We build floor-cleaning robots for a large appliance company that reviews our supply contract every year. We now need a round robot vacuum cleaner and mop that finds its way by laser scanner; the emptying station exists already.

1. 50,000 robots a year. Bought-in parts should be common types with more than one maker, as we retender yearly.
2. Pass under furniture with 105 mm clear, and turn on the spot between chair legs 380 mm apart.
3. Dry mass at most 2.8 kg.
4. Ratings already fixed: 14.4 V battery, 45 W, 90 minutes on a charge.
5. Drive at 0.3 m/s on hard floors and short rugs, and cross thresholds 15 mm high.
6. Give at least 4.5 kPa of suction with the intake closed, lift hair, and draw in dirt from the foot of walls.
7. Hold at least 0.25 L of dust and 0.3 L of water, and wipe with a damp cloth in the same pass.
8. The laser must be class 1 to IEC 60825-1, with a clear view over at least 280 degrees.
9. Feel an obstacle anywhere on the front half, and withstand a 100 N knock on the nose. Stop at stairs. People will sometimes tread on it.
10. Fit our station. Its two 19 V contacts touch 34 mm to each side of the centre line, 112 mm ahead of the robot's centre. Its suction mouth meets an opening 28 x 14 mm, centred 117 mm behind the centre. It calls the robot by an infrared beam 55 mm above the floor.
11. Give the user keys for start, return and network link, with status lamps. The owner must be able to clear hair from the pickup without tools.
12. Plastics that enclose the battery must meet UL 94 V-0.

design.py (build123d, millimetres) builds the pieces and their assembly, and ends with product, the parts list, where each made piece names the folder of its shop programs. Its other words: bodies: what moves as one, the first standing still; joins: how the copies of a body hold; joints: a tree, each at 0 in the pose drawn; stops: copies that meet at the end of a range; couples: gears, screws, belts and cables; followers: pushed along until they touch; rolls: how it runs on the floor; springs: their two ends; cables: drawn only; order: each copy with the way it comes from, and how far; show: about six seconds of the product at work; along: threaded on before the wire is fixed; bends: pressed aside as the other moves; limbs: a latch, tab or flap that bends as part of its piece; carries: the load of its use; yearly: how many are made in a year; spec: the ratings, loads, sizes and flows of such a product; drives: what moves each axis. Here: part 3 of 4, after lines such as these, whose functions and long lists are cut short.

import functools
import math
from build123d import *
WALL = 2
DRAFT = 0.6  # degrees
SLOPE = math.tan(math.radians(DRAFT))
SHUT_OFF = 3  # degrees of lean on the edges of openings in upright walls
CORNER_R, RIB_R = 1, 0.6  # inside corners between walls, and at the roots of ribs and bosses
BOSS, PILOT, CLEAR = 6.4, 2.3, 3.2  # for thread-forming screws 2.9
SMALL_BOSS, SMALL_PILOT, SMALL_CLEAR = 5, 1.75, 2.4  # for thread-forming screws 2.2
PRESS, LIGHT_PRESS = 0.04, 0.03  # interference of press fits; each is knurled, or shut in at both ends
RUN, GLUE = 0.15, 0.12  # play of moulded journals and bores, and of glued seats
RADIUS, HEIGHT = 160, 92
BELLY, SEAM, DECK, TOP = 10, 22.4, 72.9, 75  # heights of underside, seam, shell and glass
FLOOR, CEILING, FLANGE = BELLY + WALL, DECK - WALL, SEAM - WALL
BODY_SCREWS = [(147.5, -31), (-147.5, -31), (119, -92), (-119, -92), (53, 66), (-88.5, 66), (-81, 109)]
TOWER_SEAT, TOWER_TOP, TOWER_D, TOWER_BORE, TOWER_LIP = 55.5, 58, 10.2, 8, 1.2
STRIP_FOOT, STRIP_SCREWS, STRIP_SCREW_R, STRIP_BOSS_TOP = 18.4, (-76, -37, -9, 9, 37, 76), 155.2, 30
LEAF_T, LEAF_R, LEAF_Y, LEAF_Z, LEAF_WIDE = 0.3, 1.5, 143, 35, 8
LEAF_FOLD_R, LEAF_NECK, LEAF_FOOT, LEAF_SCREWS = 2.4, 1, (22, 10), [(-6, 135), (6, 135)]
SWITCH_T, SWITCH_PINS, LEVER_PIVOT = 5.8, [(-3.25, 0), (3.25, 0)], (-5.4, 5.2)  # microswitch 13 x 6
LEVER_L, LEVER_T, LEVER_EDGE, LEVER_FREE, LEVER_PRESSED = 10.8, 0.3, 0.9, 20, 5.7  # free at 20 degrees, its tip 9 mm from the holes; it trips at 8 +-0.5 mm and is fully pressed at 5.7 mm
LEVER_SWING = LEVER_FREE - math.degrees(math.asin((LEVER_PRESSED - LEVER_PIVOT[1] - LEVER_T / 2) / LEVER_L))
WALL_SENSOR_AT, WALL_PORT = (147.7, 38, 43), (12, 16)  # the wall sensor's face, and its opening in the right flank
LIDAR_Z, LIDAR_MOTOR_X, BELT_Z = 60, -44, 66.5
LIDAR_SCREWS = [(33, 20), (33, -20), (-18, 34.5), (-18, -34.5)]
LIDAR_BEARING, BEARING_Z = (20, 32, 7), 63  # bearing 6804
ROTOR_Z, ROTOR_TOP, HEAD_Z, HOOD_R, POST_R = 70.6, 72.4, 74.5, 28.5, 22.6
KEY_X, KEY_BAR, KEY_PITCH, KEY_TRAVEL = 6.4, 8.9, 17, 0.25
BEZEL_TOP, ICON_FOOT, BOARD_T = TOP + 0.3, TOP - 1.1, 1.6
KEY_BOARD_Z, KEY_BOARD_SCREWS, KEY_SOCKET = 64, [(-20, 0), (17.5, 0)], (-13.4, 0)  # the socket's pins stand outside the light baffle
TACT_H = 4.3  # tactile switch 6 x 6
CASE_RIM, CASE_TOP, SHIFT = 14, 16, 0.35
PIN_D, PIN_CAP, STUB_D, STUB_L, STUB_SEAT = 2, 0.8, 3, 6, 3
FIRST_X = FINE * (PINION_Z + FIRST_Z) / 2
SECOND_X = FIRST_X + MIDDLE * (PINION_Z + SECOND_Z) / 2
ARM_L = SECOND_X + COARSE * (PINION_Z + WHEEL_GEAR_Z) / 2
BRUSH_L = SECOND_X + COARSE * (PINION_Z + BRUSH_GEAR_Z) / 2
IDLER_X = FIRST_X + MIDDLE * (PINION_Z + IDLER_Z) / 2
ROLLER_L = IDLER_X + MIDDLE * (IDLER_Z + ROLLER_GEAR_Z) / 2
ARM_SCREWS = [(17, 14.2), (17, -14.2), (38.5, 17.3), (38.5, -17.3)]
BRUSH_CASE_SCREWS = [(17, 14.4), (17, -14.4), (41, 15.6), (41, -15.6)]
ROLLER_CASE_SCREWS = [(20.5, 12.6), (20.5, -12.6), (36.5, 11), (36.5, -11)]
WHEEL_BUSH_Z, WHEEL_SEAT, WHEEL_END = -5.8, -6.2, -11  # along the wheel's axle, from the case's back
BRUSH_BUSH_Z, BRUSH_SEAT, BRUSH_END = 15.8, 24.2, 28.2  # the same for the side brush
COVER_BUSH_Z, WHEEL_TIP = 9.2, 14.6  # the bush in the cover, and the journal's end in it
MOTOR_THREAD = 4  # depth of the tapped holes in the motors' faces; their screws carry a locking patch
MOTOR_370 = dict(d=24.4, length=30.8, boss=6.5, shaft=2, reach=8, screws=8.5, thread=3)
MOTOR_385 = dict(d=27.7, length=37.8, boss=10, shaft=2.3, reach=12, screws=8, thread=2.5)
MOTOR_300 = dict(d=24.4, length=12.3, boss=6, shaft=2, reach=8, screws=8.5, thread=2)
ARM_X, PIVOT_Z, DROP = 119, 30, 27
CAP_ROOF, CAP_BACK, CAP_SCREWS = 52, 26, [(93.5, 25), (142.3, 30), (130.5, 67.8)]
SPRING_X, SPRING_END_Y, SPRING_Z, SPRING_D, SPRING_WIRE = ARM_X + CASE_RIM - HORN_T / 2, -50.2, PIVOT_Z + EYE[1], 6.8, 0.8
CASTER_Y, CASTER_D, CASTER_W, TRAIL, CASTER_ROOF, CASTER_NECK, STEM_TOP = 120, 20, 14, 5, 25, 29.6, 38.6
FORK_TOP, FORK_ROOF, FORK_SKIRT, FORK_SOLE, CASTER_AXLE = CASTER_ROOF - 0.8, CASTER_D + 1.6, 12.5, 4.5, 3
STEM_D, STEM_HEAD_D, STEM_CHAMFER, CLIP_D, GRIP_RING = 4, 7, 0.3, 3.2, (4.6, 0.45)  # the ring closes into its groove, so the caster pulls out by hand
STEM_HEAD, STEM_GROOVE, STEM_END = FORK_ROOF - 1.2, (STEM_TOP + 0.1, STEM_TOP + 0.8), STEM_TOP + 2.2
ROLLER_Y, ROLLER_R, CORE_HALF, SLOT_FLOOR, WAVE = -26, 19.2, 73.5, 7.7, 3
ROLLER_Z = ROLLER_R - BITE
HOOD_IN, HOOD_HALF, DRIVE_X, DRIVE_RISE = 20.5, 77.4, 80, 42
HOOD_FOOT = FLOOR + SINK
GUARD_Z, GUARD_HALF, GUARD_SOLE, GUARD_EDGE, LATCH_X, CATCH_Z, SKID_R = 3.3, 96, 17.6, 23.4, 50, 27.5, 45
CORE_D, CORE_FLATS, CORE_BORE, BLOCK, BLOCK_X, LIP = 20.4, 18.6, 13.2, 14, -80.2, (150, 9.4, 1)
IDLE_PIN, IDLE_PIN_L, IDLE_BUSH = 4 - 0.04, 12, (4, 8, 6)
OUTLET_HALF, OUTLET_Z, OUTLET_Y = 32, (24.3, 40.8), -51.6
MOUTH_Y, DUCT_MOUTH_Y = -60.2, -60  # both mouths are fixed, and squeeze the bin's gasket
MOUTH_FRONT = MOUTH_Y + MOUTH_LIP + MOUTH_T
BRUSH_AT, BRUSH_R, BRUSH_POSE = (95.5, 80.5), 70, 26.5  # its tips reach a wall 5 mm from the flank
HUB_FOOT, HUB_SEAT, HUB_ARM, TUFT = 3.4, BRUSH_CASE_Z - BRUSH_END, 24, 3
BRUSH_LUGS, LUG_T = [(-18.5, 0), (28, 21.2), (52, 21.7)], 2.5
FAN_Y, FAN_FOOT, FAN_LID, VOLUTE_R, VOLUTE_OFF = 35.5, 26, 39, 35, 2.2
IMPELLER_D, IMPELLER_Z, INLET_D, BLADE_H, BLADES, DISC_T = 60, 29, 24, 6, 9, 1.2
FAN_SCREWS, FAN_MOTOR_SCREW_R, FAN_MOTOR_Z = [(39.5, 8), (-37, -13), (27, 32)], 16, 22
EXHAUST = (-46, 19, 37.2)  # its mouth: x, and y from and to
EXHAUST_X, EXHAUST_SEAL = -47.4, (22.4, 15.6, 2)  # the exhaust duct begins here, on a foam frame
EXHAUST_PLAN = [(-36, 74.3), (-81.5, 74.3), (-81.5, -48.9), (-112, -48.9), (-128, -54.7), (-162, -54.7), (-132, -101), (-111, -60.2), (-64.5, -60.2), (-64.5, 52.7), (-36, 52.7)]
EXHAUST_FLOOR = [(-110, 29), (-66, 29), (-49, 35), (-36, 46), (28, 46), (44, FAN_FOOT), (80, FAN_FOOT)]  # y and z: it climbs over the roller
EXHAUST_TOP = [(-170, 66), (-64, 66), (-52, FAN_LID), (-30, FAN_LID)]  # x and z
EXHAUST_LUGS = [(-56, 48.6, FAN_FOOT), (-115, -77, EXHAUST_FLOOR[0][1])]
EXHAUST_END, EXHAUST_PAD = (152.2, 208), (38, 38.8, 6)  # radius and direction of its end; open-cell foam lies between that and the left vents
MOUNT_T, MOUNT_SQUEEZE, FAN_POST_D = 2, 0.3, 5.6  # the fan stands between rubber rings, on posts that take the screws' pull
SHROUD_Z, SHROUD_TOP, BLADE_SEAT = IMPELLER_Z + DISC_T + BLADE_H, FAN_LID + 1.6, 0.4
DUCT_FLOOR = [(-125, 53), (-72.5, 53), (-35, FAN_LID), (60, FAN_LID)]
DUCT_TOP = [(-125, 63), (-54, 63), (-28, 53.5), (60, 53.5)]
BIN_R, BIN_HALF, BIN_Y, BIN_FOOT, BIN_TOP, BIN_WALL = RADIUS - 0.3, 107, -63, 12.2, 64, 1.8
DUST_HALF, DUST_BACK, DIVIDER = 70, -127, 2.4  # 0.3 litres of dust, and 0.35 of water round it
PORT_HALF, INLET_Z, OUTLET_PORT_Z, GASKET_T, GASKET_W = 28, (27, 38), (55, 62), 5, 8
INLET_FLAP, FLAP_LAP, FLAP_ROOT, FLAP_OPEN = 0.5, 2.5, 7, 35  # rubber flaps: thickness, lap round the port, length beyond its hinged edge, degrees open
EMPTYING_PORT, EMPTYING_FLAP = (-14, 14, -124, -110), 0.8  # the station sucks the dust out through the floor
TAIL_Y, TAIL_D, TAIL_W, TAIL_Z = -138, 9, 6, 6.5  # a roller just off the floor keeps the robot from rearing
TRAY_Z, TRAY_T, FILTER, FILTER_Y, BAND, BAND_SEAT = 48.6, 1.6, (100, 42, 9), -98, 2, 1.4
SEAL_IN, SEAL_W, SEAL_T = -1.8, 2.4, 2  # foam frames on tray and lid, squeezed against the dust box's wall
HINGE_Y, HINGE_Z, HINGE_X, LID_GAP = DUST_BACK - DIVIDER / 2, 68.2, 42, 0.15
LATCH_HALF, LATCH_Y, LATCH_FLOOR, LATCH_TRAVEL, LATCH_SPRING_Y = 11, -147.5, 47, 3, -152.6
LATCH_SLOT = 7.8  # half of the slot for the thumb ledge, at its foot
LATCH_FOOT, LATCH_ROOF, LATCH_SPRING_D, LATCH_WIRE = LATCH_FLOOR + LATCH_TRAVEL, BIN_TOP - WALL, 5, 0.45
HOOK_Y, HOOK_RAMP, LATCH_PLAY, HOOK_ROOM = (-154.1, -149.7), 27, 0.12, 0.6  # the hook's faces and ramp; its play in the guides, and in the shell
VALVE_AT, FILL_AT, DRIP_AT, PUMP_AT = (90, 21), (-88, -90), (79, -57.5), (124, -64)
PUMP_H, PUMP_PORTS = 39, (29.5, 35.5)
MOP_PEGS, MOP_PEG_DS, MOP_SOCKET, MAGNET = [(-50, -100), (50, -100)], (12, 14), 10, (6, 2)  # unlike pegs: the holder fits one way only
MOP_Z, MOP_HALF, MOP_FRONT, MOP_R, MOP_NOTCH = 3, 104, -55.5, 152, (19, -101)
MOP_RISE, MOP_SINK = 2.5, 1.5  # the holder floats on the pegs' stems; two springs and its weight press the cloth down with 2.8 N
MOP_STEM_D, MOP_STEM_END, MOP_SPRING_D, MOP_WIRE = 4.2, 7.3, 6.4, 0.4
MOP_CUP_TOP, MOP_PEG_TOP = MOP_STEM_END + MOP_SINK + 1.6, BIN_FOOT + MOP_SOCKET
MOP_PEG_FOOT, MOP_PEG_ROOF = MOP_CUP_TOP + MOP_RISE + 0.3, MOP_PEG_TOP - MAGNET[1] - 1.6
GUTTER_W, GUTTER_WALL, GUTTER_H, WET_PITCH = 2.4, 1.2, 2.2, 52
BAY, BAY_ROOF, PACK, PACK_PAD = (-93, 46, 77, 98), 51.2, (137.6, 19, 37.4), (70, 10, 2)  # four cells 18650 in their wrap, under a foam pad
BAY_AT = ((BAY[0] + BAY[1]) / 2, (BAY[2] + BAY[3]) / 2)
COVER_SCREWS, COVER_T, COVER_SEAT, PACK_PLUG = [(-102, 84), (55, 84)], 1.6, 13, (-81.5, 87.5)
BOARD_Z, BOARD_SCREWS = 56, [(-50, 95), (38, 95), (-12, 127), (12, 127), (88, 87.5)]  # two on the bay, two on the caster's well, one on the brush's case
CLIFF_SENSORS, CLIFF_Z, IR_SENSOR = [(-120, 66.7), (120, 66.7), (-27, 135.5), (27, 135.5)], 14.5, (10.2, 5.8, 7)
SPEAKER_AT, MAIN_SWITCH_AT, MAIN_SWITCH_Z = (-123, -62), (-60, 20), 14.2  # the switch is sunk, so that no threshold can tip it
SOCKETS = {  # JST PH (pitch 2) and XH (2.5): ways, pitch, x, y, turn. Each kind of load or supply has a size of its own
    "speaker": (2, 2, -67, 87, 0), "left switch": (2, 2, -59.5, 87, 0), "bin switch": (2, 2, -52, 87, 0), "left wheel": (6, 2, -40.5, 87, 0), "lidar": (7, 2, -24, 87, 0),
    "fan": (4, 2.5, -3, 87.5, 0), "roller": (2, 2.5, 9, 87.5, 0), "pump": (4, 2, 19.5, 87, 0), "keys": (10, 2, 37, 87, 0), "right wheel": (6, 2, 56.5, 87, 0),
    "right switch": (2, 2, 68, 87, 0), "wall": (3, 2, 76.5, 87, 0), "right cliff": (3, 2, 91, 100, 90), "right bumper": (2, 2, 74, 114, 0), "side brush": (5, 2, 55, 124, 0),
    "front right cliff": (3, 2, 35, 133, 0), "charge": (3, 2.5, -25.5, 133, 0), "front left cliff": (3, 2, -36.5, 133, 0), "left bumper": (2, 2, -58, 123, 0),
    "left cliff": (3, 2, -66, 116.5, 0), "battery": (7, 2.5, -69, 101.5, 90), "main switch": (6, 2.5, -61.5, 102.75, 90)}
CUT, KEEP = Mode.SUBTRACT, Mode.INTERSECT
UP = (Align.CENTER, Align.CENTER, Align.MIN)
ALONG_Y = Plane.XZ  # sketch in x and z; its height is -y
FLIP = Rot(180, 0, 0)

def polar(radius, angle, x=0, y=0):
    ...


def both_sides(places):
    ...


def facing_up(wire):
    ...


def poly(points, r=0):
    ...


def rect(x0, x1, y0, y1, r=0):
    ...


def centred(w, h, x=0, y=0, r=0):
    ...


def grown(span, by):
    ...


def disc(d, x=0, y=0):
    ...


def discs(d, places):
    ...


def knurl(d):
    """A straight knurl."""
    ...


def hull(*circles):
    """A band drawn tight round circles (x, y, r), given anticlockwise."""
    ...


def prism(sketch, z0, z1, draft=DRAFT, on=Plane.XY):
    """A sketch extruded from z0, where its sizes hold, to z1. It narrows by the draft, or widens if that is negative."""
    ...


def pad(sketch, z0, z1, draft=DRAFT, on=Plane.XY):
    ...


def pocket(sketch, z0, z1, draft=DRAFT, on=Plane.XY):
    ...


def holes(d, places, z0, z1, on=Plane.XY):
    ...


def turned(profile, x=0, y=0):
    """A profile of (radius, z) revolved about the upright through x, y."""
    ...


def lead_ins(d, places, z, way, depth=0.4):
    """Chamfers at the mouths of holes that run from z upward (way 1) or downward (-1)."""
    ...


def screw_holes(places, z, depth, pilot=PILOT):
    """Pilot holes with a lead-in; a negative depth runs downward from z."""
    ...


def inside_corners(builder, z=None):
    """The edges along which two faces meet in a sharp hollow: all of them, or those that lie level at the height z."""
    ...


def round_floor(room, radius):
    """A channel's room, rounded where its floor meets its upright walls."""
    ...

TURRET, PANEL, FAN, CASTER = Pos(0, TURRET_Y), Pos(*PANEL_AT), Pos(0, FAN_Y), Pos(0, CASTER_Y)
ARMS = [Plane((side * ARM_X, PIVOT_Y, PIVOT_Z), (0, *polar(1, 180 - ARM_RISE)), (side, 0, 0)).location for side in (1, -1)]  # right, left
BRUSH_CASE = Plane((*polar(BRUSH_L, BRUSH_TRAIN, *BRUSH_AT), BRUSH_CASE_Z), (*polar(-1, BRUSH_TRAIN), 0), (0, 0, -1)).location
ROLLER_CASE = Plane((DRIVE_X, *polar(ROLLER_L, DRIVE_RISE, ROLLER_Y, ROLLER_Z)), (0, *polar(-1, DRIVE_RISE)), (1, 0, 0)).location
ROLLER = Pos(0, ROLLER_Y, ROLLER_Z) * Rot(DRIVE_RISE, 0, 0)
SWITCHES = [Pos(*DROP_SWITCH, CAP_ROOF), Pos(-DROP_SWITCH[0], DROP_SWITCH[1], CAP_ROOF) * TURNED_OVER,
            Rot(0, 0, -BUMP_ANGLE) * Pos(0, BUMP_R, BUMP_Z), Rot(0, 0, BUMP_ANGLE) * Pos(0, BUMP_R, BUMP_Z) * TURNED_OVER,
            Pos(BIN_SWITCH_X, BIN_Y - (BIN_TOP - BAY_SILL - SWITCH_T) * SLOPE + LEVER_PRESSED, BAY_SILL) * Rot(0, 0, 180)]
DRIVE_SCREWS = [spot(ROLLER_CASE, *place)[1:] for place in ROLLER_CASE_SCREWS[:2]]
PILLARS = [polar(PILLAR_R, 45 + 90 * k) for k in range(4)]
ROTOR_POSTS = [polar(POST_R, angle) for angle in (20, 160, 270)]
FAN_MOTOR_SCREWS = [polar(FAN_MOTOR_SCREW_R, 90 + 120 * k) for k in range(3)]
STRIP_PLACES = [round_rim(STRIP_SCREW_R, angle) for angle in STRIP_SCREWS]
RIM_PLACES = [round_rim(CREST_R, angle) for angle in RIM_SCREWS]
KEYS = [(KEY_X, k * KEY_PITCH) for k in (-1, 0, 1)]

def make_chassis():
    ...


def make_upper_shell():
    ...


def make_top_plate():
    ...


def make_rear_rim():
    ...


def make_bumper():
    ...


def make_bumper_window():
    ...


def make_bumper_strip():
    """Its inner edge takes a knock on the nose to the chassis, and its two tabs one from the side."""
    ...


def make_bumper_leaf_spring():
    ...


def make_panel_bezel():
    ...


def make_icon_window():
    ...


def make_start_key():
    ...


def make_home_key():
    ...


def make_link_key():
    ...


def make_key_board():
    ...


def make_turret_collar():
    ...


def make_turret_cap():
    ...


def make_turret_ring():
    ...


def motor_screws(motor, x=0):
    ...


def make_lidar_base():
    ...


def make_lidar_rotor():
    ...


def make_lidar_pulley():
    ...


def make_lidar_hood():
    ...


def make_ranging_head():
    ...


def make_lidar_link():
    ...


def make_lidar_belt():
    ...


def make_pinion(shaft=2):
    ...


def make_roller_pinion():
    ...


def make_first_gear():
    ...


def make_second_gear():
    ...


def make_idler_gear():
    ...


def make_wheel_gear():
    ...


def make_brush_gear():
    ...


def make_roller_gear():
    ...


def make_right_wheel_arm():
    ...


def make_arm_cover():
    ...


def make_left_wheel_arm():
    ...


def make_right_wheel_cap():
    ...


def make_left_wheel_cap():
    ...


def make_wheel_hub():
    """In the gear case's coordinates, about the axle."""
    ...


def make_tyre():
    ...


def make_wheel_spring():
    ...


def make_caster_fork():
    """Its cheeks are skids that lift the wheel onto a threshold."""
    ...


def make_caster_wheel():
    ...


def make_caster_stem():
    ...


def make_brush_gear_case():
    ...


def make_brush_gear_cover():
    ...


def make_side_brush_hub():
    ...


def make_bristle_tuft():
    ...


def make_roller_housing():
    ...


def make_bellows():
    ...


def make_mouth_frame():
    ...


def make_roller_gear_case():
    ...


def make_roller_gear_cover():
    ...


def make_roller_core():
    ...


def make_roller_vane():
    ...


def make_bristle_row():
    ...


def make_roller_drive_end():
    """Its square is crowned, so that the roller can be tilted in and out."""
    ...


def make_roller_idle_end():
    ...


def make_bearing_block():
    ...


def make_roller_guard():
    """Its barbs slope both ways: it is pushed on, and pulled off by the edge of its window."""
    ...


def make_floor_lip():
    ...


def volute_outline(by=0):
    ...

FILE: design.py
def make_fan_volute():
    with BuildPart() as volute:
        pad(volute_outline(1.9), FAN_FOOT, FAN_LID)
        pad(discs(10.2, FAN_SCREWS), FAN_FOOT, FAN_LID)
        pocket(volute_outline(), FAN_FOOT + WALL, FAN_LID, -DRAFT)
        fillet(inside_corners(volute, FAN_FOOT + WALL), CORNER_R)
        pad(discs(SMALL_BOSS, FAN_MOTOR_SCREWS), FAN_FOOT, FAN_MOTOR_Z)
        screw_holes(FAN_MOTOR_SCREWS, FAN_MOTOR_Z, FAN_FOOT + WALL - FAN_MOTOR_Z, SMALL_PILOT)
        holes(10.1, [(0, 0)], FAN_FOOT, FAN_FOOT + WALL)
        pocket(discs(FAN_POST_D + 0.9, FAN_SCREWS), FAN_FOOT, FAN_LID, -DRAFT)
    return volute.part


def duct_plan(by=0):
    end = DUCT_MOUTH_Y - FAN_Y
    return hull((0, 0, 17 + by), (-20, -52, 10.5 + by), (-20, end - 20, 10.5 + by), (20, end - 20, 10.5 + by), (20, -52, 10.5 + by)) & rect(-50, 50, end - (by < 0), 50)


def duct_side(lower, upper, lift=0, raised=0):
    """The room between two lines of (y, z), right across."""
    return prism(poly([(y, z + lift) for y, z in lower] + [(y, z + raised) for y, z in upper[::-1]]), -80, 80, 0, Plane.YZ)


def make_fan_duct():
    with BuildPart() as duct:
        add(prism(duct_plan(), FAN_LID, 70) & duct_side(DUCT_FLOOR, DUCT_TOP))
        pad(volute_outline(1.8) + discs(10, FAN_SCREWS), FAN_LID, FAN_LID + WALL, 0)
        fillet(inside_corners(duct, FAN_LID + WALL), CORNER_R)
        add(round_floor(prism(duct_plan(-2.2), FAN_LID, 70, -DRAFT) & duct_side(DUCT_FLOOR, DUCT_TOP, WALL, 1), CORNER_R), mode=CUT)
        spigot = disc(2 * VOLUTE_R, 0, VOLUTE_OFF) - disc(2 * VOLUTE_R - 2.4, 0, VOLUTE_OFF) - rect(EXHAUST[0], 0, EXHAUST[1] - 1, EXHAUST[2] + 1)
        pad(spigot, FAN_LID, FAN_LID - 1.2, 0)  # centres the inlet on the impeller
        holes(INLET_D + 3.6, [(0, 0)], FAN_LID, FAN_LID + WALL)
        holes(FAN_POST_D + 0.7, FAN_SCREWS, FAN_LID, FAN_LID + WALL)
    return duct.part


def make_duct_lid():
    with BuildPart() as lid:
        add(prism(duct_plan(), FAN_LID, 70) & duct_side(DUCT_TOP, DUCT_TOP, 0, 1.8))
    return lid.part


def blades():
    """Swept back."""
    flanks = [Edge.make_three_point_arc(polar(13.8, 5 * k - 7), polar(21, -38 + 4.6 * k), polar(IMPELLER_D / 2 - 1, -64 + 3.6 * k)) for k in (0, 1.6)]
    blade = facing_up(Wire([*flanks, Edge.make_line(flanks[0] @ 0, flanks[1] @ 0), Edge.make_line(flanks[0] @ 1, flanks[1] @ 1)]))
    return [Rot(0, 0, 360 / BLADES * k) * blade for k in range(BLADES)]


def make_impeller():
    floor = IMPELLER_Z + DISC_T
    with BuildPart() as impeller:
        pad(disc(IMPELLER_D), IMPELLER_Z, floor, 0)
        pad(blades(), floor, SHROUD_Z + BLADE_SEAT)
        add(turned([(0, floor), (5, floor), (3.4, floor + 2), (3, floor + 5), (0, floor + 5)]))
        fillet(inside_corners(impeller, floor), RIB_R)
        holes(3 - LIGHT_PRESS, [(0, 0)], IMPELLER_Z, floor + 5)
        lead_ins(3 - LIGHT_PRESS, [(0, 0)], IMPELLER_Z, 1, 0.3)
    return impeller.part


def make_impeller_shroud():
    z, r = SHROUD_Z, INLET_D / 2
    with BuildPart() as shroud:
        add(turned([(r + 0.6, z), (IMPELLER_D / 2, z), (IMPELLER_D / 2, z + DISC_T + BLADE_SEAT), (r + 1.3, z + DISC_T + BLADE_SEAT), (r + 1.2, SHROUD_TOP), (r, SHROUD_TOP), (r + 0.06, z + 0.6)]))
        pocket(blades(), z, z + BLADE_SEAT, 0)  # the blades are welded into these
    return shroud.part


def make_fan_stator():
    with BuildPart() as stator:
        pad(disc(38), FAN_MOTOR_Z, FAN_MOTOR_Z - 1.2, 0)  # flange and driver board
        pad(disc(10), FAN_MOTOR_Z, FAN_FOOT + WALL, 0)  # tube with two ball bearings
        pad(disc(19), FAN_MOTOR_Z - 1.2, FLOOR + 2.6, 0)  # wound core
        holes(3.06, [(0, 0)], FLOOR, FAN_LID)
        holes(SMALL_CLEAR, FAN_MOTOR_SCREWS, FLOOR, FAN_MOTOR_Z)
    return stator.part


def make_fan_rotor():
    z = FLOOR + 1.2
    with BuildPart() as rotor:
        add(turned([(0, z), (12, z), (12, FAN_MOTOR_Z - 1.8), (9.9, FAN_MOTOR_Z - 1.8), (9.9, z + 1.2), (1.5, z + 1.2), (1.5, FAN_FOOT + WALL + 0.1), (2.5, FAN_FOOT + WALL + 0.1),
                    (2.5, IMPELLER_Z), (1.5, IMPELLER_Z), (1.5, IMPELLER_Z + 6), (0, IMPELLER_Z + 6)]))
        pad(knurl(3), IMPELLER_Z + 0.5, IMPELLER_Z + 5, 0)
    return rotor.part


def make_fan_mount():
    with BuildPart() as mount:
        pad(disc(10.4) - disc(FAN_POST_D + 0.45), 0, MOUNT_T, 0)
    return mount.part


def exhaust_body(inset=0):
    """The exhaust duct's walls, from the lowest floor upward and beyond both ends; with an inset, the room between them."""
    plan = poly(EXHAUST_PLAN, 4)
    return prism(facing_up(plan.outer_wire().offset_2d(-inset)) if inset else plan, FAN_FOOT, 70, -DRAFT if inset else DRAFT)


def exhaust_length():
    reach, direction = EXHAUST_END
    return prism(Rot(0, 0, direction) * rect(-RADIUS, reach, -RADIUS, RADIUS) & rect(-RADIUS, EXHAUST_X, -RADIUS, RADIUS), FAN_FOOT, 70)


def under_exhaust_floor(lift=0):
    line = [(y, z + lift) for y, z in EXHAUST_FLOOR]
    return prism(poly([(line[0][0], 0), *line, (line[-1][0], 0)]), -RADIUS - 20, 0, 0, Plane.YZ)


def under_exhaust_top(lift=0):
    line = [(x + 0.7 * lift, z + lift) for x, z in EXHAUST_TOP]
    return prism(poly([(line[0][0], 0), *line, (line[-1][0], 0)]), -120, 120, 0, ALONG_Y)


def make_exhaust_duct():
    with BuildPart() as duct:
        add(exhaust_body() & exhaust_length() & under_exhaust_top())
        add(under_exhaust_floor(), mode=CUT)
        for (x, y, z), root in zip(EXHAUST_LUGS, ((0, 4), (-4, 2))):
            pad(hull((x, y, 3.4), (x + root[0], y + root[1], 3.4)), z, z + WALL, 0)
            holes(CLEAR, [(x, y)], z, z + WALL)
        add(round_floor(exhaust_body(2.2) - under_exhaust_floor(WALL), 0.8), mode=CUT)
    return duct.part


def make_exhaust_lid():
    with BuildPart() as lid:
        add(exhaust_body() & exhaust_length() & under_exhaust_top(1.8))
        add(under_exhaust_top(), mode=CUT)
    return lid.part


def make_exhaust_seal():
    wide, high, thick = EXHAUST_SEAL
    with BuildPart() as seal:
        pad(centred(wide, high, r=0.5) - centred(wide - 2 * SEAL_W, high - 2 * SEAL_W, r=0.5), 0, thick, 0)
    return seal.part


def make_exhaust_foam():
    with BuildPart() as foam:
        pad(centred(*EXHAUST_PAD[:2], r=0.5), 0, EXHAUST_PAD[2], 0)
    return foam.part


# ---------------------------------------------------------------- bin, tank and mop
@functools.cache
def bin_body(inset=0):
    """The bin's outer body; with an inset, the room in it."""
    r, foot = BIN_R - inset, BIN_FOOT + inset
    round_back = turned([(0, foot), (r - 7.6 + inset * 0.6, foot), (r - 0.46, FLANGE + inset * 0.4), (r, BIN_TOP), (0, BIN_TOP)])
    return round_back & prism(rect(inset - BIN_HALF, BIN_HALF - inset, -RADIUS - 10, BIN_Y - inset, 3 - inset / 2), BIN_TOP, foot)


def dust_plan(by=0, front=None):
    return rect(-DUST_HALF - by, DUST_HALF + by, DUST_BACK - by, BIN_Y - BIN_WALL + (by if front is None else front), max(2 + by, 0.5))


def seal_rim():
    return dust_plan(SEAL_IN) - dust_plan(SEAL_IN - 1.3)


def bin_ports(reach=3):
    """Dirt inlet, air outlet and the water valve's hole, through the front wall."""
    ports = [rect(-PORT_HALF, PORT_HALF, *INLET_Z, 2), rect(-PORT_HALF, PORT_HALF, *OUTLET_PORT_Z, 2), disc(8, *VALVE_AT)]
    return [*prism(ports, -BIN_Y - reach, -BIN_Y + 3.2, 0, ALONG_Y), prism(disc(11, *VALVE_AT), -BIN_Y - reach, -BIN_Y + 1, 0, ALONG_Y)]


def bin_pockets():
    """What is hollowed out of the bin from below: the finger grip and the sockets for the mop."""
    roof = MOP_PEG_TOP + 0.05
    return [prism(rect(-LATCH_HALF, LATCH_HALF, -RADIUS - 5, LATCH_Y, 2), BIN_FOOT, LATCH_FLOOR - WALL),
            *prism([disc(d + 0.3, *place) for d, place in zip(MOP_PEG_DS, MOP_PEGS)], BIN_FOOT, roof), *prism(discs(MAGNET[0] + GLUE, MOP_PEGS), roof, roof + MAGNET[1], 0)]


def latch_slot():
    return prism(rect(-LATCH_SLOT, LATCH_SLOT, -RADIUS - 30, LATCH_Y - 5), LATCH_FLOOR, BIN_TOP, -SHUT_OFF)


def make_bin():
    channel = (-LATCH_HALF, LATCH_HALF, -RADIUS - 5, LATCH_Y)
    cheek = hull((TAIL_Y, TAIL_Z, 2.8), (TAIL_Y, BIN_FOOT + 1, 4.4))
    with BuildPart() as box:
        add(bin_body())
        add(bin_body(BIN_WALL), mode=CUT)
        add(prism(dust_plan(DIVIDER, 20), BIN_TOP, BIN_FOOT + 1, -DRAFT) & bin_body(1))  # the dust box stands in the tank
        add(prism(rect(*grown(channel, 1.6), 3), BIN_TOP, BIN_FOOT + 1, -DRAFT) & bin_body(1))
        pocket(dust_plan(), BIN_TOP, BIN_FOOT + BIN_WALL)
        pad([disc(d + 3.8, *place) for d, place in zip(MOP_PEG_DS, MOP_PEGS)], BIN_FOOT + 1, MOP_PEG_TOP + MAGNET[1] + 1.2)
        fillet(inside_corners(box), CORNER_R)
        pad([centred(1.4, 6, x, y) for x in (-60, 60) for y in (DUST_BACK + 2, BIN_Y - BIN_WALL - 2.6)], TRAY_Z, BIN_FOOT + 1, -DRAFT)  # carry the filter tray
        fillet(inside_corners(box), RIB_R)
        pocket(rect(-LATCH_HALF, LATCH_HALF, LATCH_Y - 10, LATCH_Y, 1), BIN_TOP, LATCH_FLOOR)
        add(latch_slot(), mode=CUT)
        pad(disc(3.6, 0, LATCH_SPRING_Y), LATCH_FLOOR, LATCH_FLOOR + 3, 0)
        add(bin_pockets() + bin_ports(), mode=CUT)
        fillet(inside_corners(box, LATCH_FLOOR - WALL) + inside_corners(box, MOP_PEG_TOP + 0.05), CORNER_R)
        for d, place in zip(MOP_PEG_DS, MOP_PEGS):
            lead_ins(d + 0.3, [place], BIN_FOOT, 1, 0.8)
        pocket(rect(*EMPTYING_PORT, 3), BIN_FOOT, BIN_FOOT + BIN_WALL, 0)
        for side in (1, -1):  # cheeks for the tail roller
            add(prism(cheek, -10, 10, 0, Plane.YZ) & prism(centred(2.6, 30, side * (TAIL_W / 2 + 1.55), TAIL_Y), BIN_FOOT, 0))
        holes(PIN_D - LIGHT_PRESS, [(TAIL_Y, TAIL_Z)], -10, 10, Plane.YZ)
    return box.part


def make_tail_roller():
    r, half = TAIL_D / 2, TAIL_W / 2
    with BuildPart() as roller:
        add(turned([((PIN_D + RUN) / 2, -half), (r - 0.5, -half), (r - 0.05, 0.5 - half), (r, 0), (r - 0.05, half - 0.5), (r - 0.5, half), ((PIN_D + RUN) / 2, half)]))
    return roller.part


def make_flap(wide, high, thick):
    """A rubber flap over a port; y runs from the port's hinged edge toward the flap's glued root."""
    with BuildPart() as flap:
        pad(rect(-wide / 2 - FLAP_LAP, wide / 2 + FLAP_LAP, -high - FLAP_LAP, FLAP_ROOT, 2), 0, thick, 0)
    return flap.part


def make_inlet_flap():
    return make_flap(2 * PORT_HALF, INLET_Z[1] - INLET_Z[0], INLET_FLAP)


def make_emptying_flap():
    x0, x1, y0, y1 = EMPTYING_PORT
    return make_flap(x1 - x0, y1 - y0, EMPTYING_FLAP)


def knuckles(spans, way):
    """Hinge knuckles over the seam of the two lids, rooted ahead of it (way 1) or behind it (-1)."""
    top = BIN_TOP + WALL
    side = hull((HINGE_Y, HINGE_Z, 2), (HINGE_Y + way * 3.4, top - 0.2, 1.2))
    for x0, x1 in spans:
        add(prism(side, x0 - 1, x1 + 1, 0, Plane.YZ) & prism(rect(x0, x1, HINGE_Y - 9, HINGE_Y + 9), top - 2, top + 6))
    for side in (1, -1):
        holes(PIN_D + (RUN if way > 0 else -LIGHT_PRESS), [(HINGE_Y, HINGE_Z)], side * (HINGE_X - 7), side * (HINGE_X + 7), Plane.YZ)


def under_hinge(way):
    """The room under the knuckles of the lid that lies ahead of the seam (way 1) or behind it (-1); its sides lean from the lid's upper edge."""
    edge, top = HINGE_Y + way * LID_GAP, BIN_TOP + WALL
    plan = rect(-HINGE_X - 8, HINGE_X + 8, *sorted((edge, HINGE_Y - way * 4)))
    return prism(plan, top, HINGE_Z, SHUT_OFF) + prism(plan, top, BIN_TOP, -SHUT_OFF)


def make_tank_lid():
    plan = lambda inset: disc(2 * (BIN_R - inset)) & rect(inset - BIN_HALF, BIN_HALF - inset, -RADIUS - 10, BIN_Y - inset, 3 - inset / 2)
    with BuildPart() as lid:
        pad(plan(0), BIN_TOP, BIN_TOP + WALL, 0)
        pad(plan(BIN_WALL + 0.1) - plan(BIN_WALL + 1.3) - dust_plan(DIVIDER + 1, 20) - centred(2 * LATCH_HALF + 6, 30, 0, LATCH_Y), BIN_TOP, BIN_TOP - 1.2, 0)  # tongue of the weld
        pocket([dust_plan(DIVIDER / 2 + LID_GAP, 20), disc(12, *FILL_AT), rect(-5.4, 5.4, HOOK_Y[0] - LATCH_PLAY, HOOK_Y[1] + LATCH_PLAY)], BIN_TOP, BIN_TOP + WALL, 0)
        knuckles([(side * HINGE_X + x, side * HINGE_X + x + 3) for side in (1, -1) for x in (-6, 3)], -1)
    return lid.part


def make_dust_lid():
    with BuildPart() as lid:
        pad(dust_plan(DIVIDER / 2 - LID_GAP, BIN_WALL - 0.2), BIN_TOP, BIN_TOP + WALL, 0)
        pad(seal_rim(), BIN_TOP, BIN_TOP - SEAL_T, 0)
        pad([centred(1.4, 16, side * (FILTER[0] / 2 - 1.4), FILTER_Y) for side in (1, -1)], BIN_TOP, TRAY_Z + TRAY_T + FILTER[2] + 0.3)  # hold the filter's frame down
        pad(centred(24, 1.6, 0, BIN_Y - 8), BIN_TOP + WALL, BIN_TOP + WALL + 2.5, 0)  # finger rib
        knuckles([(side * HINGE_X - 2.75, side * HINGE_X + 2.75) for side in (1, -1)], 1)
    return lid.part


def make_filter_tray():
    long, wide, top = FILTER[0] + 2 * BAND_SEAT, FILTER[1] + 2 * BAND_SEAT, TRAY_Z + TRAY_T
    with BuildPart() as tray:
        pad(dust_plan(-0.4), TRAY_Z, top, 0)
        pad(seal_rim(), top, top + SEAL_T, 0)
        pad(centred(long + 3, wide + 3, 0, FILTER_Y, 2), top, top + 4.6)
        pocket(centred(long, wide, 0, FILTER_Y, 1), top, top + 5, -DRAFT)
        pad([centred(1.6, 16, x, FILTER_Y) for x in (-60, 60)], top, BIN_TOP - 0.4)  # finger tabs; the lid closes over them
        fillet(inside_corners(tray, top), RIB_R)
        pocket([centred(30.4, 17.6, 32.4 * i, FILTER_Y + 9.8 * j, 1) for i in (-1, 0, 1) for j in (-1, 1)], TRAY_Z, top, 0)
    return tray.part


def make_box_seal():
    with BuildPart() as seal:
        pad(dust_plan(SEAL_IN + SEAL_W) - dust_plan(SEAL_IN), 0, SEAL_T, 0)
    return seal.part


def make_filter_band():
    with BuildPart() as band:
        pad(centred(FILTER[0] + 2 * BAND, FILTER[1] + 2 * BAND, r=BAND) - centred(*FILTER[:2], r=0.5), 0.5, 4.5, 0)
    return band.part


def make_filter():
    long, wide, high = FILTER
    zigzag = [(-47.5 + 2.5 * k, 1.2 + (high - 3) * (k % 2)) for k in range(39)]
    with BuildPart() as hepa:
        pad(centred(long, wide, r=0.5) - centred(long - 5.4, wide - 4), 0, high, 0)
        pad(poly(zigzag + [(x, z + 1.2) for x, z in zigzag[::-1]]), -wide / 2 + 1, wide / 2 - 1, 0, ALONG_Y)
    return hepa.part


def make_bin_latch():
    """Guided at its foot by the bin and at its hook by the tank lid."""
    y, (rear, front), tip = LATCH_SPRING_Y, HOOK_Y, CEILING + 1.6
    play = LATCH_PLAY + (BIN_TOP - LATCH_FOOT) * SLOPE
    hook = poly([(rear, BIN_TOP - 1), (front, BIN_TOP - 1), (front - 0.08, tip - (front - rear - 0.7) * math.tan(math.radians(HOOK_RAMP))), (rear + 0.6, tip), (rear + 0.09, tip)])
    with BuildPart() as latch:
        pad(rect(*grown((-LATCH_HALF, LATCH_HALF, LATCH_Y - 10, LATCH_Y), -play), 1), LATCH_FOOT, BIN_TOP)
        pad(rect(3.5 - LATCH_HALF, LATCH_HALF - 3.5, -BIN_R + 0.1, LATCH_Y - 8, 1), LATCH_FOOT, LATCH_FOOT + 2.5, 0)  # thumb ledge
        for side in (1, -1):
            add(prism(hook, -6, 6, 0, Plane.YZ) & prism(centred(2.4, 12, side * 3.9, y), BIN_TOP - 1, DECK))
        pocket(rect(2 - LATCH_HALF, LATCH_HALF - 2, LATCH_Y - 8.2, LATCH_Y - 1.9, 1), LATCH_FOOT, LATCH_ROOF)
        pad(disc(3.6, 0, y), LATCH_ROOF, LATCH_ROOF - 2.5, 0)
    return latch.part


def make_latch_spring():
    with BuildPart() as spring:
        pad(disc(LATCH_SPRING_D) - disc(LATCH_SPRING_D - 2 * LATCH_WIRE), 0, LATCH_ROOF - LATCH_FLOOR, 0)
    return spring.part


def make_fill_plug():
    with BuildPart() as plug:
        add(turned([(0, 0), (4.2, 0), (4.3, -4), (5.7, -4), (6.2, -3.2), (6.25, 0), (9, 0), (9, 1.5), (0, 1.5)]))
        pad(rect(-3, 3, 0, 14, 1.5), 0, 1.5, 0)
        holes(0.8, [(0, 0)], 0, 1.5)  # lets air in as the pump draws
    return plug.part


def make_bin_gasket():
    with BuildPart() as gasket:
        pad(rect(-PORT_HALF - GASKET_W, PORT_HALF + GASKET_W, INLET_Z[0] - GASKET_W, BIN_TOP + WALL, 2), 0, GASKET_T, 0)
        pocket([rect(-PORT_HALF, PORT_HALF, *span, 2) for span in (INLET_Z, OUTLET_PORT_Z)], 0, GASKET_T, 0)
    return gasket.part


def mop_outline():
    """Its notch leaves the emptying port and the tail roller free."""
    half, front = MOP_NOTCH
    return (disc(2 * MOP_R) & rect(-MOP_HALF, MOP_HALF, -RADIUS, MOP_FRONT, 4)) - rect(-half, half, -RADIUS - 10, front, 4)


def mop_ramp(top):
    """The lip that leads the holder onto a rug, or with no top the room under it."""
    run, rise = 3.6, MOP_Z + WALL + GUTTER_H
    side = [(MOP_FRONT + run, rise), (MOP_FRONT - 0.6, rise), (MOP_FRONT - 0.6, MOP_Z)] if top else [(MOP_FRONT + run + 0.5, MOP_Z)]
    return prism(poly([(MOP_FRONT, MOP_Z), (MOP_FRONT + run, rise - 0.8), *side]), -MOP_HALF, MOP_HALF, 0, Plane.YZ) & prism(rect(4 - MOP_HALF, MOP_HALF - 4, -70, -40), MOP_Z, rise + 1, SHUT_OFF)


def gutters(by=0):
    """The water's way forks twice, so that it is as long to each of the four holes."""
    (feed, first), step = DRIP_AT, GUTTER_W + GUTTER_WALL
    second, third = first - step, first - 2 * step
    runs = [(0, feed, first, first), (0, 0, second, first), (-WET_PITCH, WET_PITCH, second, second)]
    runs += [run for x in (-WET_PITCH, WET_PITCH) for run in ((x, x, third, second), (x - WET_PITCH / 2, x + WET_PITCH / 2, third, third))]
    return disc(GUTTER_W + 2 + 2 * by, feed, first - 0.6) + [rect(*grown(run, GUTTER_W / 2 + by)) for run in runs]


def make_mop_holder():
    top, last = MOP_Z + WALL, DRIP_AT[1] - 2 * (GUTTER_W + GUTTER_WALL)
    with BuildPart() as holder:
        pad(mop_outline(), MOP_Z, top)
        add(mop_ramp(True))
        pad(gutters(GUTTER_WALL), top, top + GUTTER_H, 0)
        pocket(gutters(), top, top + GUTTER_H, 0)
        holes(1.2, [(WET_PITCH * (k - 1.5), last) for k in range(4)], MOP_Z, top)
        pad([rect(x - 0.7, x + 0.7, -116, -70) for x in (-90, 90)] + [rect(x - 0.7, x + 0.7, -140, -70) for x in (-25, 25)], top, BIN_FOOT - MOP_RISE)  # they stop it on the bin
        pad(discs(10.4, MOP_PEGS), top, MOP_CUP_TOP)
        pocket(discs(7, MOP_PEGS), MOP_Z, MOP_STEM_END + MOP_SINK)
        holes(MOP_STEM_D + 0.4, MOP_PEGS, MOP_Z, MOP_CUP_TOP)
    return holder.part


def make_mop_peg(d):
    """It sticks in the bin by its magnet; the holder slides on its stem."""
    foot, r = MOP_PEG_FOOT, d / 2
    with BuildPart() as peg:
        add(turned([(0, foot), (r, foot), (r - 0.08, MOP_PEG_TOP - 2), (r - 1.5, MOP_PEG_TOP), (0, MOP_PEG_TOP)]))
        pocket(disc(d - 3.6), foot, MOP_PEG_ROOF)
        pad(disc(MOP_STEM_D), MOP_STEM_END, MOP_PEG_ROOF, -DRAFT)
        screw_holes([(0, 0)], MOP_STEM_END, 9, SMALL_PILOT)
        holes(MAGNET[0] + GLUE, [(0, 0)], MOP_PEG_TOP - MAGNET[1], MOP_PEG_TOP)
    return peg.part


def make_left_mop_peg():
    return make_mop_peg(MOP_PEG_DS[0])


def make_right_mop_peg():
    return make_mop_peg(MOP_PEG_DS[1])

def make_mop_spring():
    with BuildPart() as spring:
        pad(disc(MOP_SPRING_D) - disc(MOP_SPRING_D - 2 * MOP_WIRE), 0, MOP_PEG_ROOF - MOP_CUP_TOP, 0)
    return spring.part


def make_mop_cloth():
    with BuildPart() as cloth:
        pad(mop_outline(), 0, MOP_Z, 0)
    return cloth.part


# ---------------------------------------------------------------- bought parts
def make_screw(d, length, head, high, pointed=True):
    tip = [(0.1 * d, -length), (d / 2, 0.8 * d - length)] if pointed else [(0.38 * d, -length), (d / 2, 0.12 * d - length)]
    with BuildPart() as screw:
        add(turned([(0, -length), *tip, (d / 2, 0), (head / 2, 0), (head / 2, 0.55 * high), (0.31 * head, high), (0, high)]))
        pocket(centred(0.55 * head, 0.13 * head) + centred(0.13 * head, 0.55 * head), high, 0.45 * high, 0)
    return screw.part


def make_countersunk_screw():
    with BuildPart() as screw:
        add(turned([(0, -8), (0.2, -8), (1.1, -6.4), (1.1, -1.1), (2.1, -0.1), (2.1, 0), (0, 0)]))
        pocket(centred(2.2, 0.5) + centred(0.5, 2.2), 0, -0.8, 0)
    return screw.part


def make_ring(bore, outer, length):
    with BuildPart() as ring:
        pad(disc(outer) - disc(bore), 0, length, 0)
    return ring.part


def make_pin(d, length, knurled=0):
    with BuildPart() as pin:
        Cylinder(d / 2, length, align=UP)
        chamfer(pin.edges().filter_by(GeomType.CIRCLE), 0.2)
        if knurled:
            pad(knurl(d), length - knurled, length - 0.3, 0)
    return pin.part


def make_grip_ring():
    outer, wire = GRIP_RING
    with BuildPart() as ring:
        Torus((outer - wire) / 2, wire / 2, major_angle=305, align=None)
    return ring.part


def make_motor(motor, encoder=False):
    """The can's front lies on z = 0, its screws along y."""
    r, back = motor["d"] / 2, -motor["length"]
    with BuildPart() as can:
        add(turned([(0, back), (r - 0.5, back), (r - 0.5, back + 2.5), (r, back + 2.5), (r, -0.7), (r - 0.7, 0), (motor["boss"] / 2, 0), (motor["boss"] / 2, 1.2), (0, 1.2)]))
        if encoder:
            pad(disc(2 * r), back, back - 1.6, 0)
            pad([centred(3, 4, -9, 0), centred(4, 3, 0, 9), centred(4, 10, 9.2, 0)], back - 1.6, back - 5, 0)  # two Hall sensors and the socket
        else:
            pad([disc(motor["boss"]), centred(0.4, 2.4, 0.66 * r, 0), centred(0.4, 2.4, -0.66 * r, 0)], back, back - 2.5, 0)
        holes(motor["shaft"] + 0.04, [(0, 0)], 2, back - 2 if encoder else -3)
        holes(motor["thread"], motor_screws(motor), 0, -MOTOR_THREAD)
    return can.part


def make_motor_shaft(motor, encoder=False):
    back = -motor["length"] - 1.8
    with BuildPart() as shaft:
        pad(disc(motor["shaft"]), motor["reach"], back if encoder else -2.9, 0)
        chamfer(shaft.edges().group_by(Axis.Z)[-1], 0.2)
        pad(knurl(motor["shaft"]), 3.2, 7, 0)
        if encoder:
            pad(disc(13), back, back - 3, 0)  # magnet disc
    return shaft.part


def make_switch_case():
    with BuildPart() as case:
        pad(rect(-6.4, 6.4, -1.5, 5, 0.4), 0, SWITCH_T, 0)
        pad([centred(0.5, 4, x, -3) for x in (-5.08, 0, 5.08)], 2.3, 3.5, 0)
        holes(2, SWITCH_PINS, 0, SWITCH_T)
        holes(0.9, [LEVER_PIVOT], LEVER_EDGE - 0.1, SWITCH_T - LEVER_EDGE + 0.1)
    return case.part


def make_switch_lever():
    with BuildPart() as lever:
        pad(Pos(*LEVER_PIVOT) * Rot(0, 0, LEVER_FREE) * (disc(0.8) + rect(0, LEVER_L, -LEVER_T / 2, LEVER_T / 2)), LEVER_EDGE, SWITCH_T - LEVER_EDGE, 0)
    return lever.part


def make_tact_case():
    with BuildPart() as case:
        pad(centred(6, 6, r=0.3), 0, 3.5, 0)
        holes(3.6, [(0, 0)], 2, 3.5)
    return case.part


def make_tact_button():
    with BuildPart() as button:
        pad(disc(3.5), 2 + KEY_TRAVEL, TACT_H, 0)
    return button.part


def make_rocker_housing():
    with BuildPart() as housing:
        pad(centred(15, 10.5, r=0.6), 0, 1.5, 0)
        pad(centred(13.4, 8.4), 0, -10.5, 0)
        pad(poly([(-6.7, -6), (6.7, -6), (7.2, -WALL - 0.05), (-7.2, -WALL - 0.05)]), -2, 2, 0, ALONG_Y)  # its snap arms
        pad([centred(0.5, 2.8, x, 0) for x in (0, 5)], -10.5, -16.5, 0)
        pocket(centred(11.6, 6.8), 1.5, -3, 0)
    return housing.part


def make_rocker():
    with BuildPart() as rocker:
        pad(Pos(0, 0.75) * Rot(0, 0, 11) * poly([(-5, -1.4), (5, -1.4), (5, 2), (0, 1.4), (-5, 2)]), -3.35, 3.35, 0, ALONG_Y)
    return rocker.part


def make_ir_sensor():
    """Its lamp and its receiver look along -z."""
    long, wide, deep = IR_SENSOR
    with BuildPart() as sensor:
        pad(centred(long, wide, r=0.3), 0, deep, 0)
        holes(3, [(-2.2, 0), (2.2, 0)], 0, 1)
    return sensor.part


def make_socket(ways, pitch):
    """JST header with its keyed plug in it."""
    long, deep, high = (ways + 0.95) * pitch, 2.27 * pitch, 3 * pitch
    with BuildPart() as socket:
        pad(centred(long, deep), 0, high, 0)
        pad(centred(long - 0.4, deep - 1.2), high, high + 1.8, 0)
        pocket(centred(long - 3.6, 1, 0, deep / 2), 2, high, 0)
        pocket([centred(1.2, 1.6, pitch * (k - (ways - 1) / 2), 0) for k in range(ways)], high + 0.8, high + 1.8, 0)
    return socket.part


def make_battery():
    long, wide, high = PACK
    with BuildPart() as pack:
        pad(centred(wide, high, 0, high / 2, wide / 2 - 0.3), -long / 2, long / 2, 0, Plane.YZ)
        pad(centred(19.9, 5.7, PACK_PLUG[0] - BAY_AT[0], 0), high - 1, high + 6, 0)  # its socket, with the lead's keyed plug in it
    return pack.part


def make_speaker():
    with BuildPart() as speaker:
        add(turned([(0, 1), (8, 1), (8.4, 0), (10, 0), (10, 2), (5.5, 2.6), (5.5, 4), (0, 4)]))
    return speaker.part


def make_pump():
    with BuildPart() as pump:
        add(turned([(0, 0), (9.6, 0), (10, 0.4), (10, 22), (0, 22)]))
        pad(centred(21, 21, r=0.8), 22, PUMP_H, 0)
        pad([disc(3.4, 8, z) for z in PUMP_PORTS], -10, -16, 0, Plane.YZ)
    return pump.part


def make_water_valve():
    """z runs into the tank."""
    with BuildPart() as valve:
        add(turned([(1.35, 0), (5.3, 0), (5.3, 0.6), (4.3, 0.6), (4.3, 1.9), (4.8, 2), (4, 4), (1.5, 9), (0, 9), (0, 6), (1.35, 5.5)]))
    return valve.part


def make_water_coupling():
    """Its probe points along z into the valve, its barb along y."""
    with BuildPart() as coupling:
        add(turned([(0, 5), (1.2, 5), (1.55, 4), (1.55, -0.2), (2.5, -0.2), (2.5, -2.9), (3.8, -2.9), (3.8, -4.4), (2.5, -4.4), (2.5, -9.5), (0, -9.5)]))
        pad(disc(3.4, 0, -7), 0, -8, 0, ALONG_Y)
        holes(1.6, [(0, 0)], 5, -7.8)
        holes(1.6, [(0, -7)], 0, -8, ALONG_Y)
    return coupling.part


# ---------------------------------------------------------------- assembly
AXLES = [arm * Pos(ARM_L, 0) for arm in ARMS]
CASES = [*ARMS, BRUSH_CASE, ROLLER_CASE]
BRUSH = Pos(*BRUSH_AT) * Rot(0, 0, BRUSH_POSE)
LIDAR_MOTOR = TURRET * Pos(LIDAR_MOTOR_X, 0, LIDAR_Z)
BEARING_BLOCK = Pos(BLOCK_X, ROLLER_Y, ROLLER_Z) * Rot(0, -90, 0)
VALVE = Pos(VALVE_AT[0], BIN_Y - 0.4, VALVE_AT[1]) * Rot(90, 0, 0)
MAIN_SWITCH = Pos(*MAIN_SWITCH_AT, MAIN_SWITCH_Z) * FLIP
WALL_SENSOR = Pos(*WALL_SENSOR_AT) * Rot(0, -90, 0)
LEVERS_AT = [*SWITCHES[:4], SWITCHES[4] * Pos(*LEVER_PIVOT) * Rot(0, 0, -LEVER_SWING) * Pos(*LEVER_PIVOT).inverse()]  # the bin holds its lever down
MOUTH = Pos(0, MOUTH_FRONT) * Rot(90, 0, 0)
BELLOWS = Pos(0, MOUTH_FRONT, sum(OUTLET_Z)) * Rot(-90, 0, 0)
INLET_HINGE = Pos(0, BIN_Y - BIN_WALL - (BIN_TOP - INLET_Z[1]) * SLOPE, INLET_Z[1]) * Rot(90 - DRAFT, 0, 0)
EMPTYING_HINGE = Pos(0, EMPTYING_PORT[3], BIN_FOOT) * Rot(0, 180, 0)
EXHAUST_MOUTH = Rot(0, 0, EXHAUST_END[1]) * Pos(EXHAUST_END[0], 0, FAN_FOOT) * Rot(0, -DRAFT, 0) * Plane.YZ.location
TAIL = Pos(0, TAIL_Y, TAIL_Z) * Rot(0, 90, 0)
PANEL_SOCKET = PANEL * Pos(*KEY_SOCKET, KEY_BOARD_Z) * Rot(0, 0, 90) * FLIP
SOCKET_AT = {name: Pos(x, y, BOARD_Z + BOARD_T) * Rot(0, 0, turn) for name, (_, _, x, y, turn) in SOCKETS.items()}


def at(places, z, base=Pos()):
    return [base * Pos(x, y, z) for x, y in places]


def under(places, z, base=Pos()):
    return [place * FLIP for place in at(places, z, base)]


def each(places, part):
    return [place * part for place in places]


def sockets(ways, pitch, *more):
    return each([SOCKET_AT[name] for name, size in SOCKETS.items() if size[:2] == (ways, pitch)] + list(more), make_socket(ways, pitch))


if __name__ == "__main__":
    screw = lambda length: make_screw(2.9, length, 5.5, 2.4)
    small_screw = lambda length: make_screw(2.2, length, 4.2, 1.8)
    flat_screw, short_screw, fixing_screw, hinge_pin = make_countersunk_screw(), small_screw(6.5), screw(9.5), make_pin(PIN_D, 12, 2.8)
    flat_motor, flat_shaft, washer = make_motor(MOTOR_300), make_motor_shaft(MOTOR_300), make_ring(3.2, 9, 0.8)
    assembly = Compound(children=[
        Pos() * make_chassis(),  # Chassis-1
        Pos() * make_upper_shell(),  # Upper shell-1
        Pos() * make_top_plate(),  # Top plate-1
        Pos() * make_rear_rim(),  # Rear rim-1
        *each(under(BODY_SCREWS, TOWER_SEAT), screw(13)),  # Body screw
        *each(under(RIM_PLACES, CEILING), make_screw(2, 6, 3.6, 1.6, False)),  # Rim screw
        Pos() * make_bumper(),  # Bumper-1
        Pos() * make_bumper_window(),  # Bumper window-1
        Pos() * make_bumper_strip(),  # Bumper strip-1
        *each(under(STRIP_PLACES, STRIP_FOOT), flat_screw),  # Strip screw
        Pos(0, LEAF_Y, LEAF_Z) * make_bumper_leaf_spring(),  # Bumper leaf spring-1
        *each(at(LEAF_SCREWS, LEAF_Z + LEAF_T), short_screw),  # Leaf screw
        *each(SWITCHES, make_switch_case()),  # Microswitch
        *each(LEVERS_AT, make_switch_lever()),  # Microswitch lever
        TURRET * make_turret_collar(),  # Turret collar-1
        TURRET * make_turret_cap(),  # Turret cap-1
        TURRET * make_turret_ring(),  # Turret ring-1
        *each(under(PILLARS, CEILING, TURRET), small_screw(16)),  # Turret screw
        TURRET * make_lidar_base(),  # Lidar base-1
        TURRET * make_lidar_link(),  # Lidar link board-1
        TURRET * Pos(0, 0, BEARING_Z) * make_ring(LIDAR_BEARING[0], 23.8, LIDAR_BEARING[2]),  # Lidar bearing inner ring-1
        TURRET * Pos(0, 0, BEARING_Z) * make_ring(24.2, *LIDAR_BEARING[1:]),  # Lidar bearing outer ring-1
        TURRET * make_lidar_rotor(),  # Lidar rotor-1
        TURRET * make_ranging_head(),  # Ranging head-1
        TURRET * make_lidar_hood(),  # Lidar hood-1
        *each(under(ROTOR_POSTS, ROTOR_Z, TURRET), small_screw(13)),  # Rotor screw
        LIDAR_MOTOR * flat_motor,  # Lidar motor-1
        LIDAR_MOTOR * flat_shaft,  # Lidar motor shaft-1
        TURRET * Pos(LIDAR_MOTOR_X, 0) * make_lidar_pulley(),  # Lidar pulley-1
        TURRET * Pos(0, 0, BELT_Z) * make_lidar_belt(),  # Lidar belt-1
        *each([place for seat in (LIDAR_MOTOR, BRUSH_CASE) for place in at(motor_screws(MOTOR_300), WALL, seat)], make_screw(2, 4, 4, 1.6, False)),  # Screw M2
        *each(under(LIDAR_SCREWS, LIDAR_Z, TURRET), fixing_screw),  # Lidar screw
        PANEL * make_panel_bezel(),  # Panel bezel-1
        PANEL * make_icon_window(),  # Icon window-1
        PANEL * make_start_key(),  # Start key-1
        PANEL * make_home_key(),  # Home key-1
        PANEL * make_link_key(),  # Link key-1
        PANEL * Pos(0, 0, KEY_BOARD_Z) * make_key_board(),  # Key board-1
        *each(at(KEYS, KEY_BOARD_Z + BOARD_T, PANEL), make_tact_case()),  # Tactile switch
        *each(at(KEYS, KEY_BOARD_Z + BOARD_T, PANEL), make_tact_button()),  # Tactile switch button
        *each(under(KEY_BOARD_SCREWS, KEY_BOARD_Z, PANEL), short_screw),  # Key board screw
        ARMS[0] * make_right_wheel_arm(),  # Right wheel arm-1
        ARMS[1] * make_left_wheel_arm(),  # Left wheel arm-1
        *each(ARMS, make_arm_cover()),  # Arm cover
        *each(ARMS, make_motor(MOTOR_370, True)),  # Wheel motor
        *each(ARMS, make_motor_shaft(MOTOR_370, True)),  # Wheel motor shaft
        *each([place for arm in ARMS for place in at(motor_screws(MOTOR_370), WALL, arm)], make_screw(3, 5, 5.6, 2.4, False)),  # Screw M3
        *each(CASES[:3], make_pinion()),  # Pinion
        *each([case * Pos(FIRST_X, 0) for case in CASES], make_first_gear()),  # First gear
        *each([case * Pos(SECOND_X, 0) for case in CASES[:3]], make_second_gear()),  # Second gear
        *each([case * Pos(x, 0) for case, far in zip(CASES, (SECOND_X, SECOND_X, SECOND_X, IDLER_X)) for x in (FIRST_X, far)], make_pin(PIN_D, CASE_TOP)),  # Gear pin
        *each([place for case, places in zip(CASES, (ARM_SCREWS, ARM_SCREWS, BRUSH_CASE_SCREWS, ROLLER_CASE_SCREWS)) for place in at(places, CASE_TOP, case)], flat_screw),  # Case screw
        *each(AXLES, make_wheel_gear()),  # Wheel gear
        *each([axle * Pos(0, 0, WHEEL_BUSH_Z) for axle in AXLES], make_ring(10, 14, 10)),  # Wheel bush
        *each([axle * Pos(0, 0, COVER_BUSH_Z) for axle in AXLES], make_ring(6, 10, 6)),  # Small bush
        *each(AXLES, make_wheel_hub()),  # Wheel hub
        *each(AXLES, make_tyre()),  # Tyre
        *each([axle * Pos(0, 0, WHEEL_END - WALL) * FLIP for axle in AXLES], fixing_screw),  # Wheel screw
        Pos() * make_right_wheel_cap(),  # Right wheel cap-1
        Pos() * make_left_wheel_cap(),  # Left wheel cap-1
        *each(at(both_sides(CAP_SCREWS), PIVOT_Z + WALL), fixing_screw),  # Cap screw
        *each([Pos(side * SPRING_X, SPRING_END_Y, SPRING_Z) * Rot(-90, 0, 0) for side in (1, -1)], make_wheel_spring()),  # Wheel spring
        CASTER * make_caster_fork(),  # Caster fork-1
        CASTER * make_caster_stem(),  # Caster stem-1
        CASTER * Pos(0, 0, STEM_GROOVE[0] + GRIP_RING[1] / 2) * make_grip_ring(),  # Caster clip-1
        CASTER * Pos(0, -TRAIL, CASTER_D / 2) * Rot(0, 90, 0) * make_caster_wheel(),  # Caster wheel-1
        CASTER * Pos(-10, -TRAIL, CASTER_D / 2) * Rot(0, 90, 0) * make_pin(CASTER_AXLE, 20, 2.5),  # Caster axle-1
        BRUSH_CASE * make_brush_gear_case(),  # Brush gear case-1
        BRUSH_CASE * make_brush_gear_cover(),  # Brush gear cover-1
        BRUSH_CASE * flat_motor,  # Brush motor-1
        BRUSH_CASE * flat_shaft,  # Brush motor shaft-1
        BRUSH_CASE * Pos(BRUSH_L, 0) * make_brush_gear(),  # Brush gear-1
        BRUSH_CASE * Pos(BRUSH_L, 0, BRUSH_BUSH_Z) * make_ring(7, 10, 8),  # Brush bush-1
        *each([BRUSH_CASE * Pos(BRUSH_L, 0, WALL - STUB_SEAT), ROLLER_CASE * Pos(ROLLER_L, 0, CASE_RIM + STUB_SEAT - STUB_L)], make_pin(STUB_D, STUB_L)),  # Stub pin
        *each(under(BRUSH_LUGS, CASE_RIM - LUG_T, BRUSH_CASE), fixing_screw),  # Brush case screw
        BRUSH * make_side_brush_hub(),  # Side brush hub-1
        *each([BRUSH * Rot(0, 0, 120 * k) for k in range(3)], make_bristle_tuft()),  # Bristle tuft
        BRUSH * Pos(0, 0, HUB_SEAT - 1.2) * FLIP * short_screw,  # Side brush screw-1
        Pos() * make_roller_housing(),  # Roller housing-1
        Pos() * make_roller_guard(),  # Roller guard-1
        Plane((0, ROLLER_Y - GUARD_SOLE, GUARD_Z), (1, 0, 0), (0, GUARD_Z - HOOD_FOOT, GUARD_SOLE - GUARD_EDGE)).location * Pos(0, 1.7) * make_floor_lip(),  # Floor lip-1
        ROLLER_CASE * make_roller_gear_case(),  # Roller gear case-1
        ROLLER_CASE * make_roller_gear_cover(),  # Roller gear cover-1
        ROLLER_CASE * make_motor(MOTOR_385),  # Roller motor-1
        ROLLER_CASE * make_motor_shaft(MOTOR_385),  # Roller motor shaft-1
        *each(at(motor_screws(MOTOR_385), WALL, ROLLER_CASE), make_screw(2.5, 5, 5, 2.1, False)),  # Screw M2.5
        ROLLER_CASE * make_roller_pinion(),  # Roller pinion-1
        ROLLER_CASE * Pos(IDLER_X, 0) * make_idler_gear(),  # Idler gear-1
        ROLLER_CASE * Pos(ROLLER_L, 0) * make_roller_gear(),  # Roller gear-1
        ROLLER_CASE * Pos(ROLLER_L, 0) * make_ring(14, 18, 5),  # Roller bush-1
        *each([Pos(HOOD_HALF - 0.3 + (z - HOOD_FOOT) * SLOPE, y, z) * Rot(0, -90, 0) for y, z in DRIVE_SCREWS], small_screw(9.5)),  # Drive screw
        ROLLER * make_roller_core(),  # Roller core-1
        *each([ROLLER * Rot(turn, 0, 0) for turn in (0, 180)], make_roller_vane()),  # Roller vane
        *each([ROLLER * Rot(turn, 0, 0) for turn in (90, 270)], make_bristle_row()),  # Bristle row
        ROLLER * Pos(CORE_HALF, 0) * Rot(0, 90, 0) * make_roller_drive_end(),  # Roller drive end-1
        ROLLER * Pos(-CORE_HALF, 0) * Rot(0, -90, 0) * make_roller_idle_end(),  # Roller idle end-1
        BEARING_BLOCK * make_bearing_block(),  # Bearing block-1
        BEARING_BLOCK * make_ring(*IDLE_BUSH),  # Idle bush-1
        BEARING_BLOCK * Pos(0, 0, IDLE_PIN_L / 2 - 0.2) * FLIP * make_pin(IDLE_PIN, IDLE_PIN_L, 5),  # Idle pin-1
        MOUTH * make_mouth_frame(),  # Mouth frame-1
        BELLOWS * make_bellows(),  # Bellows-1
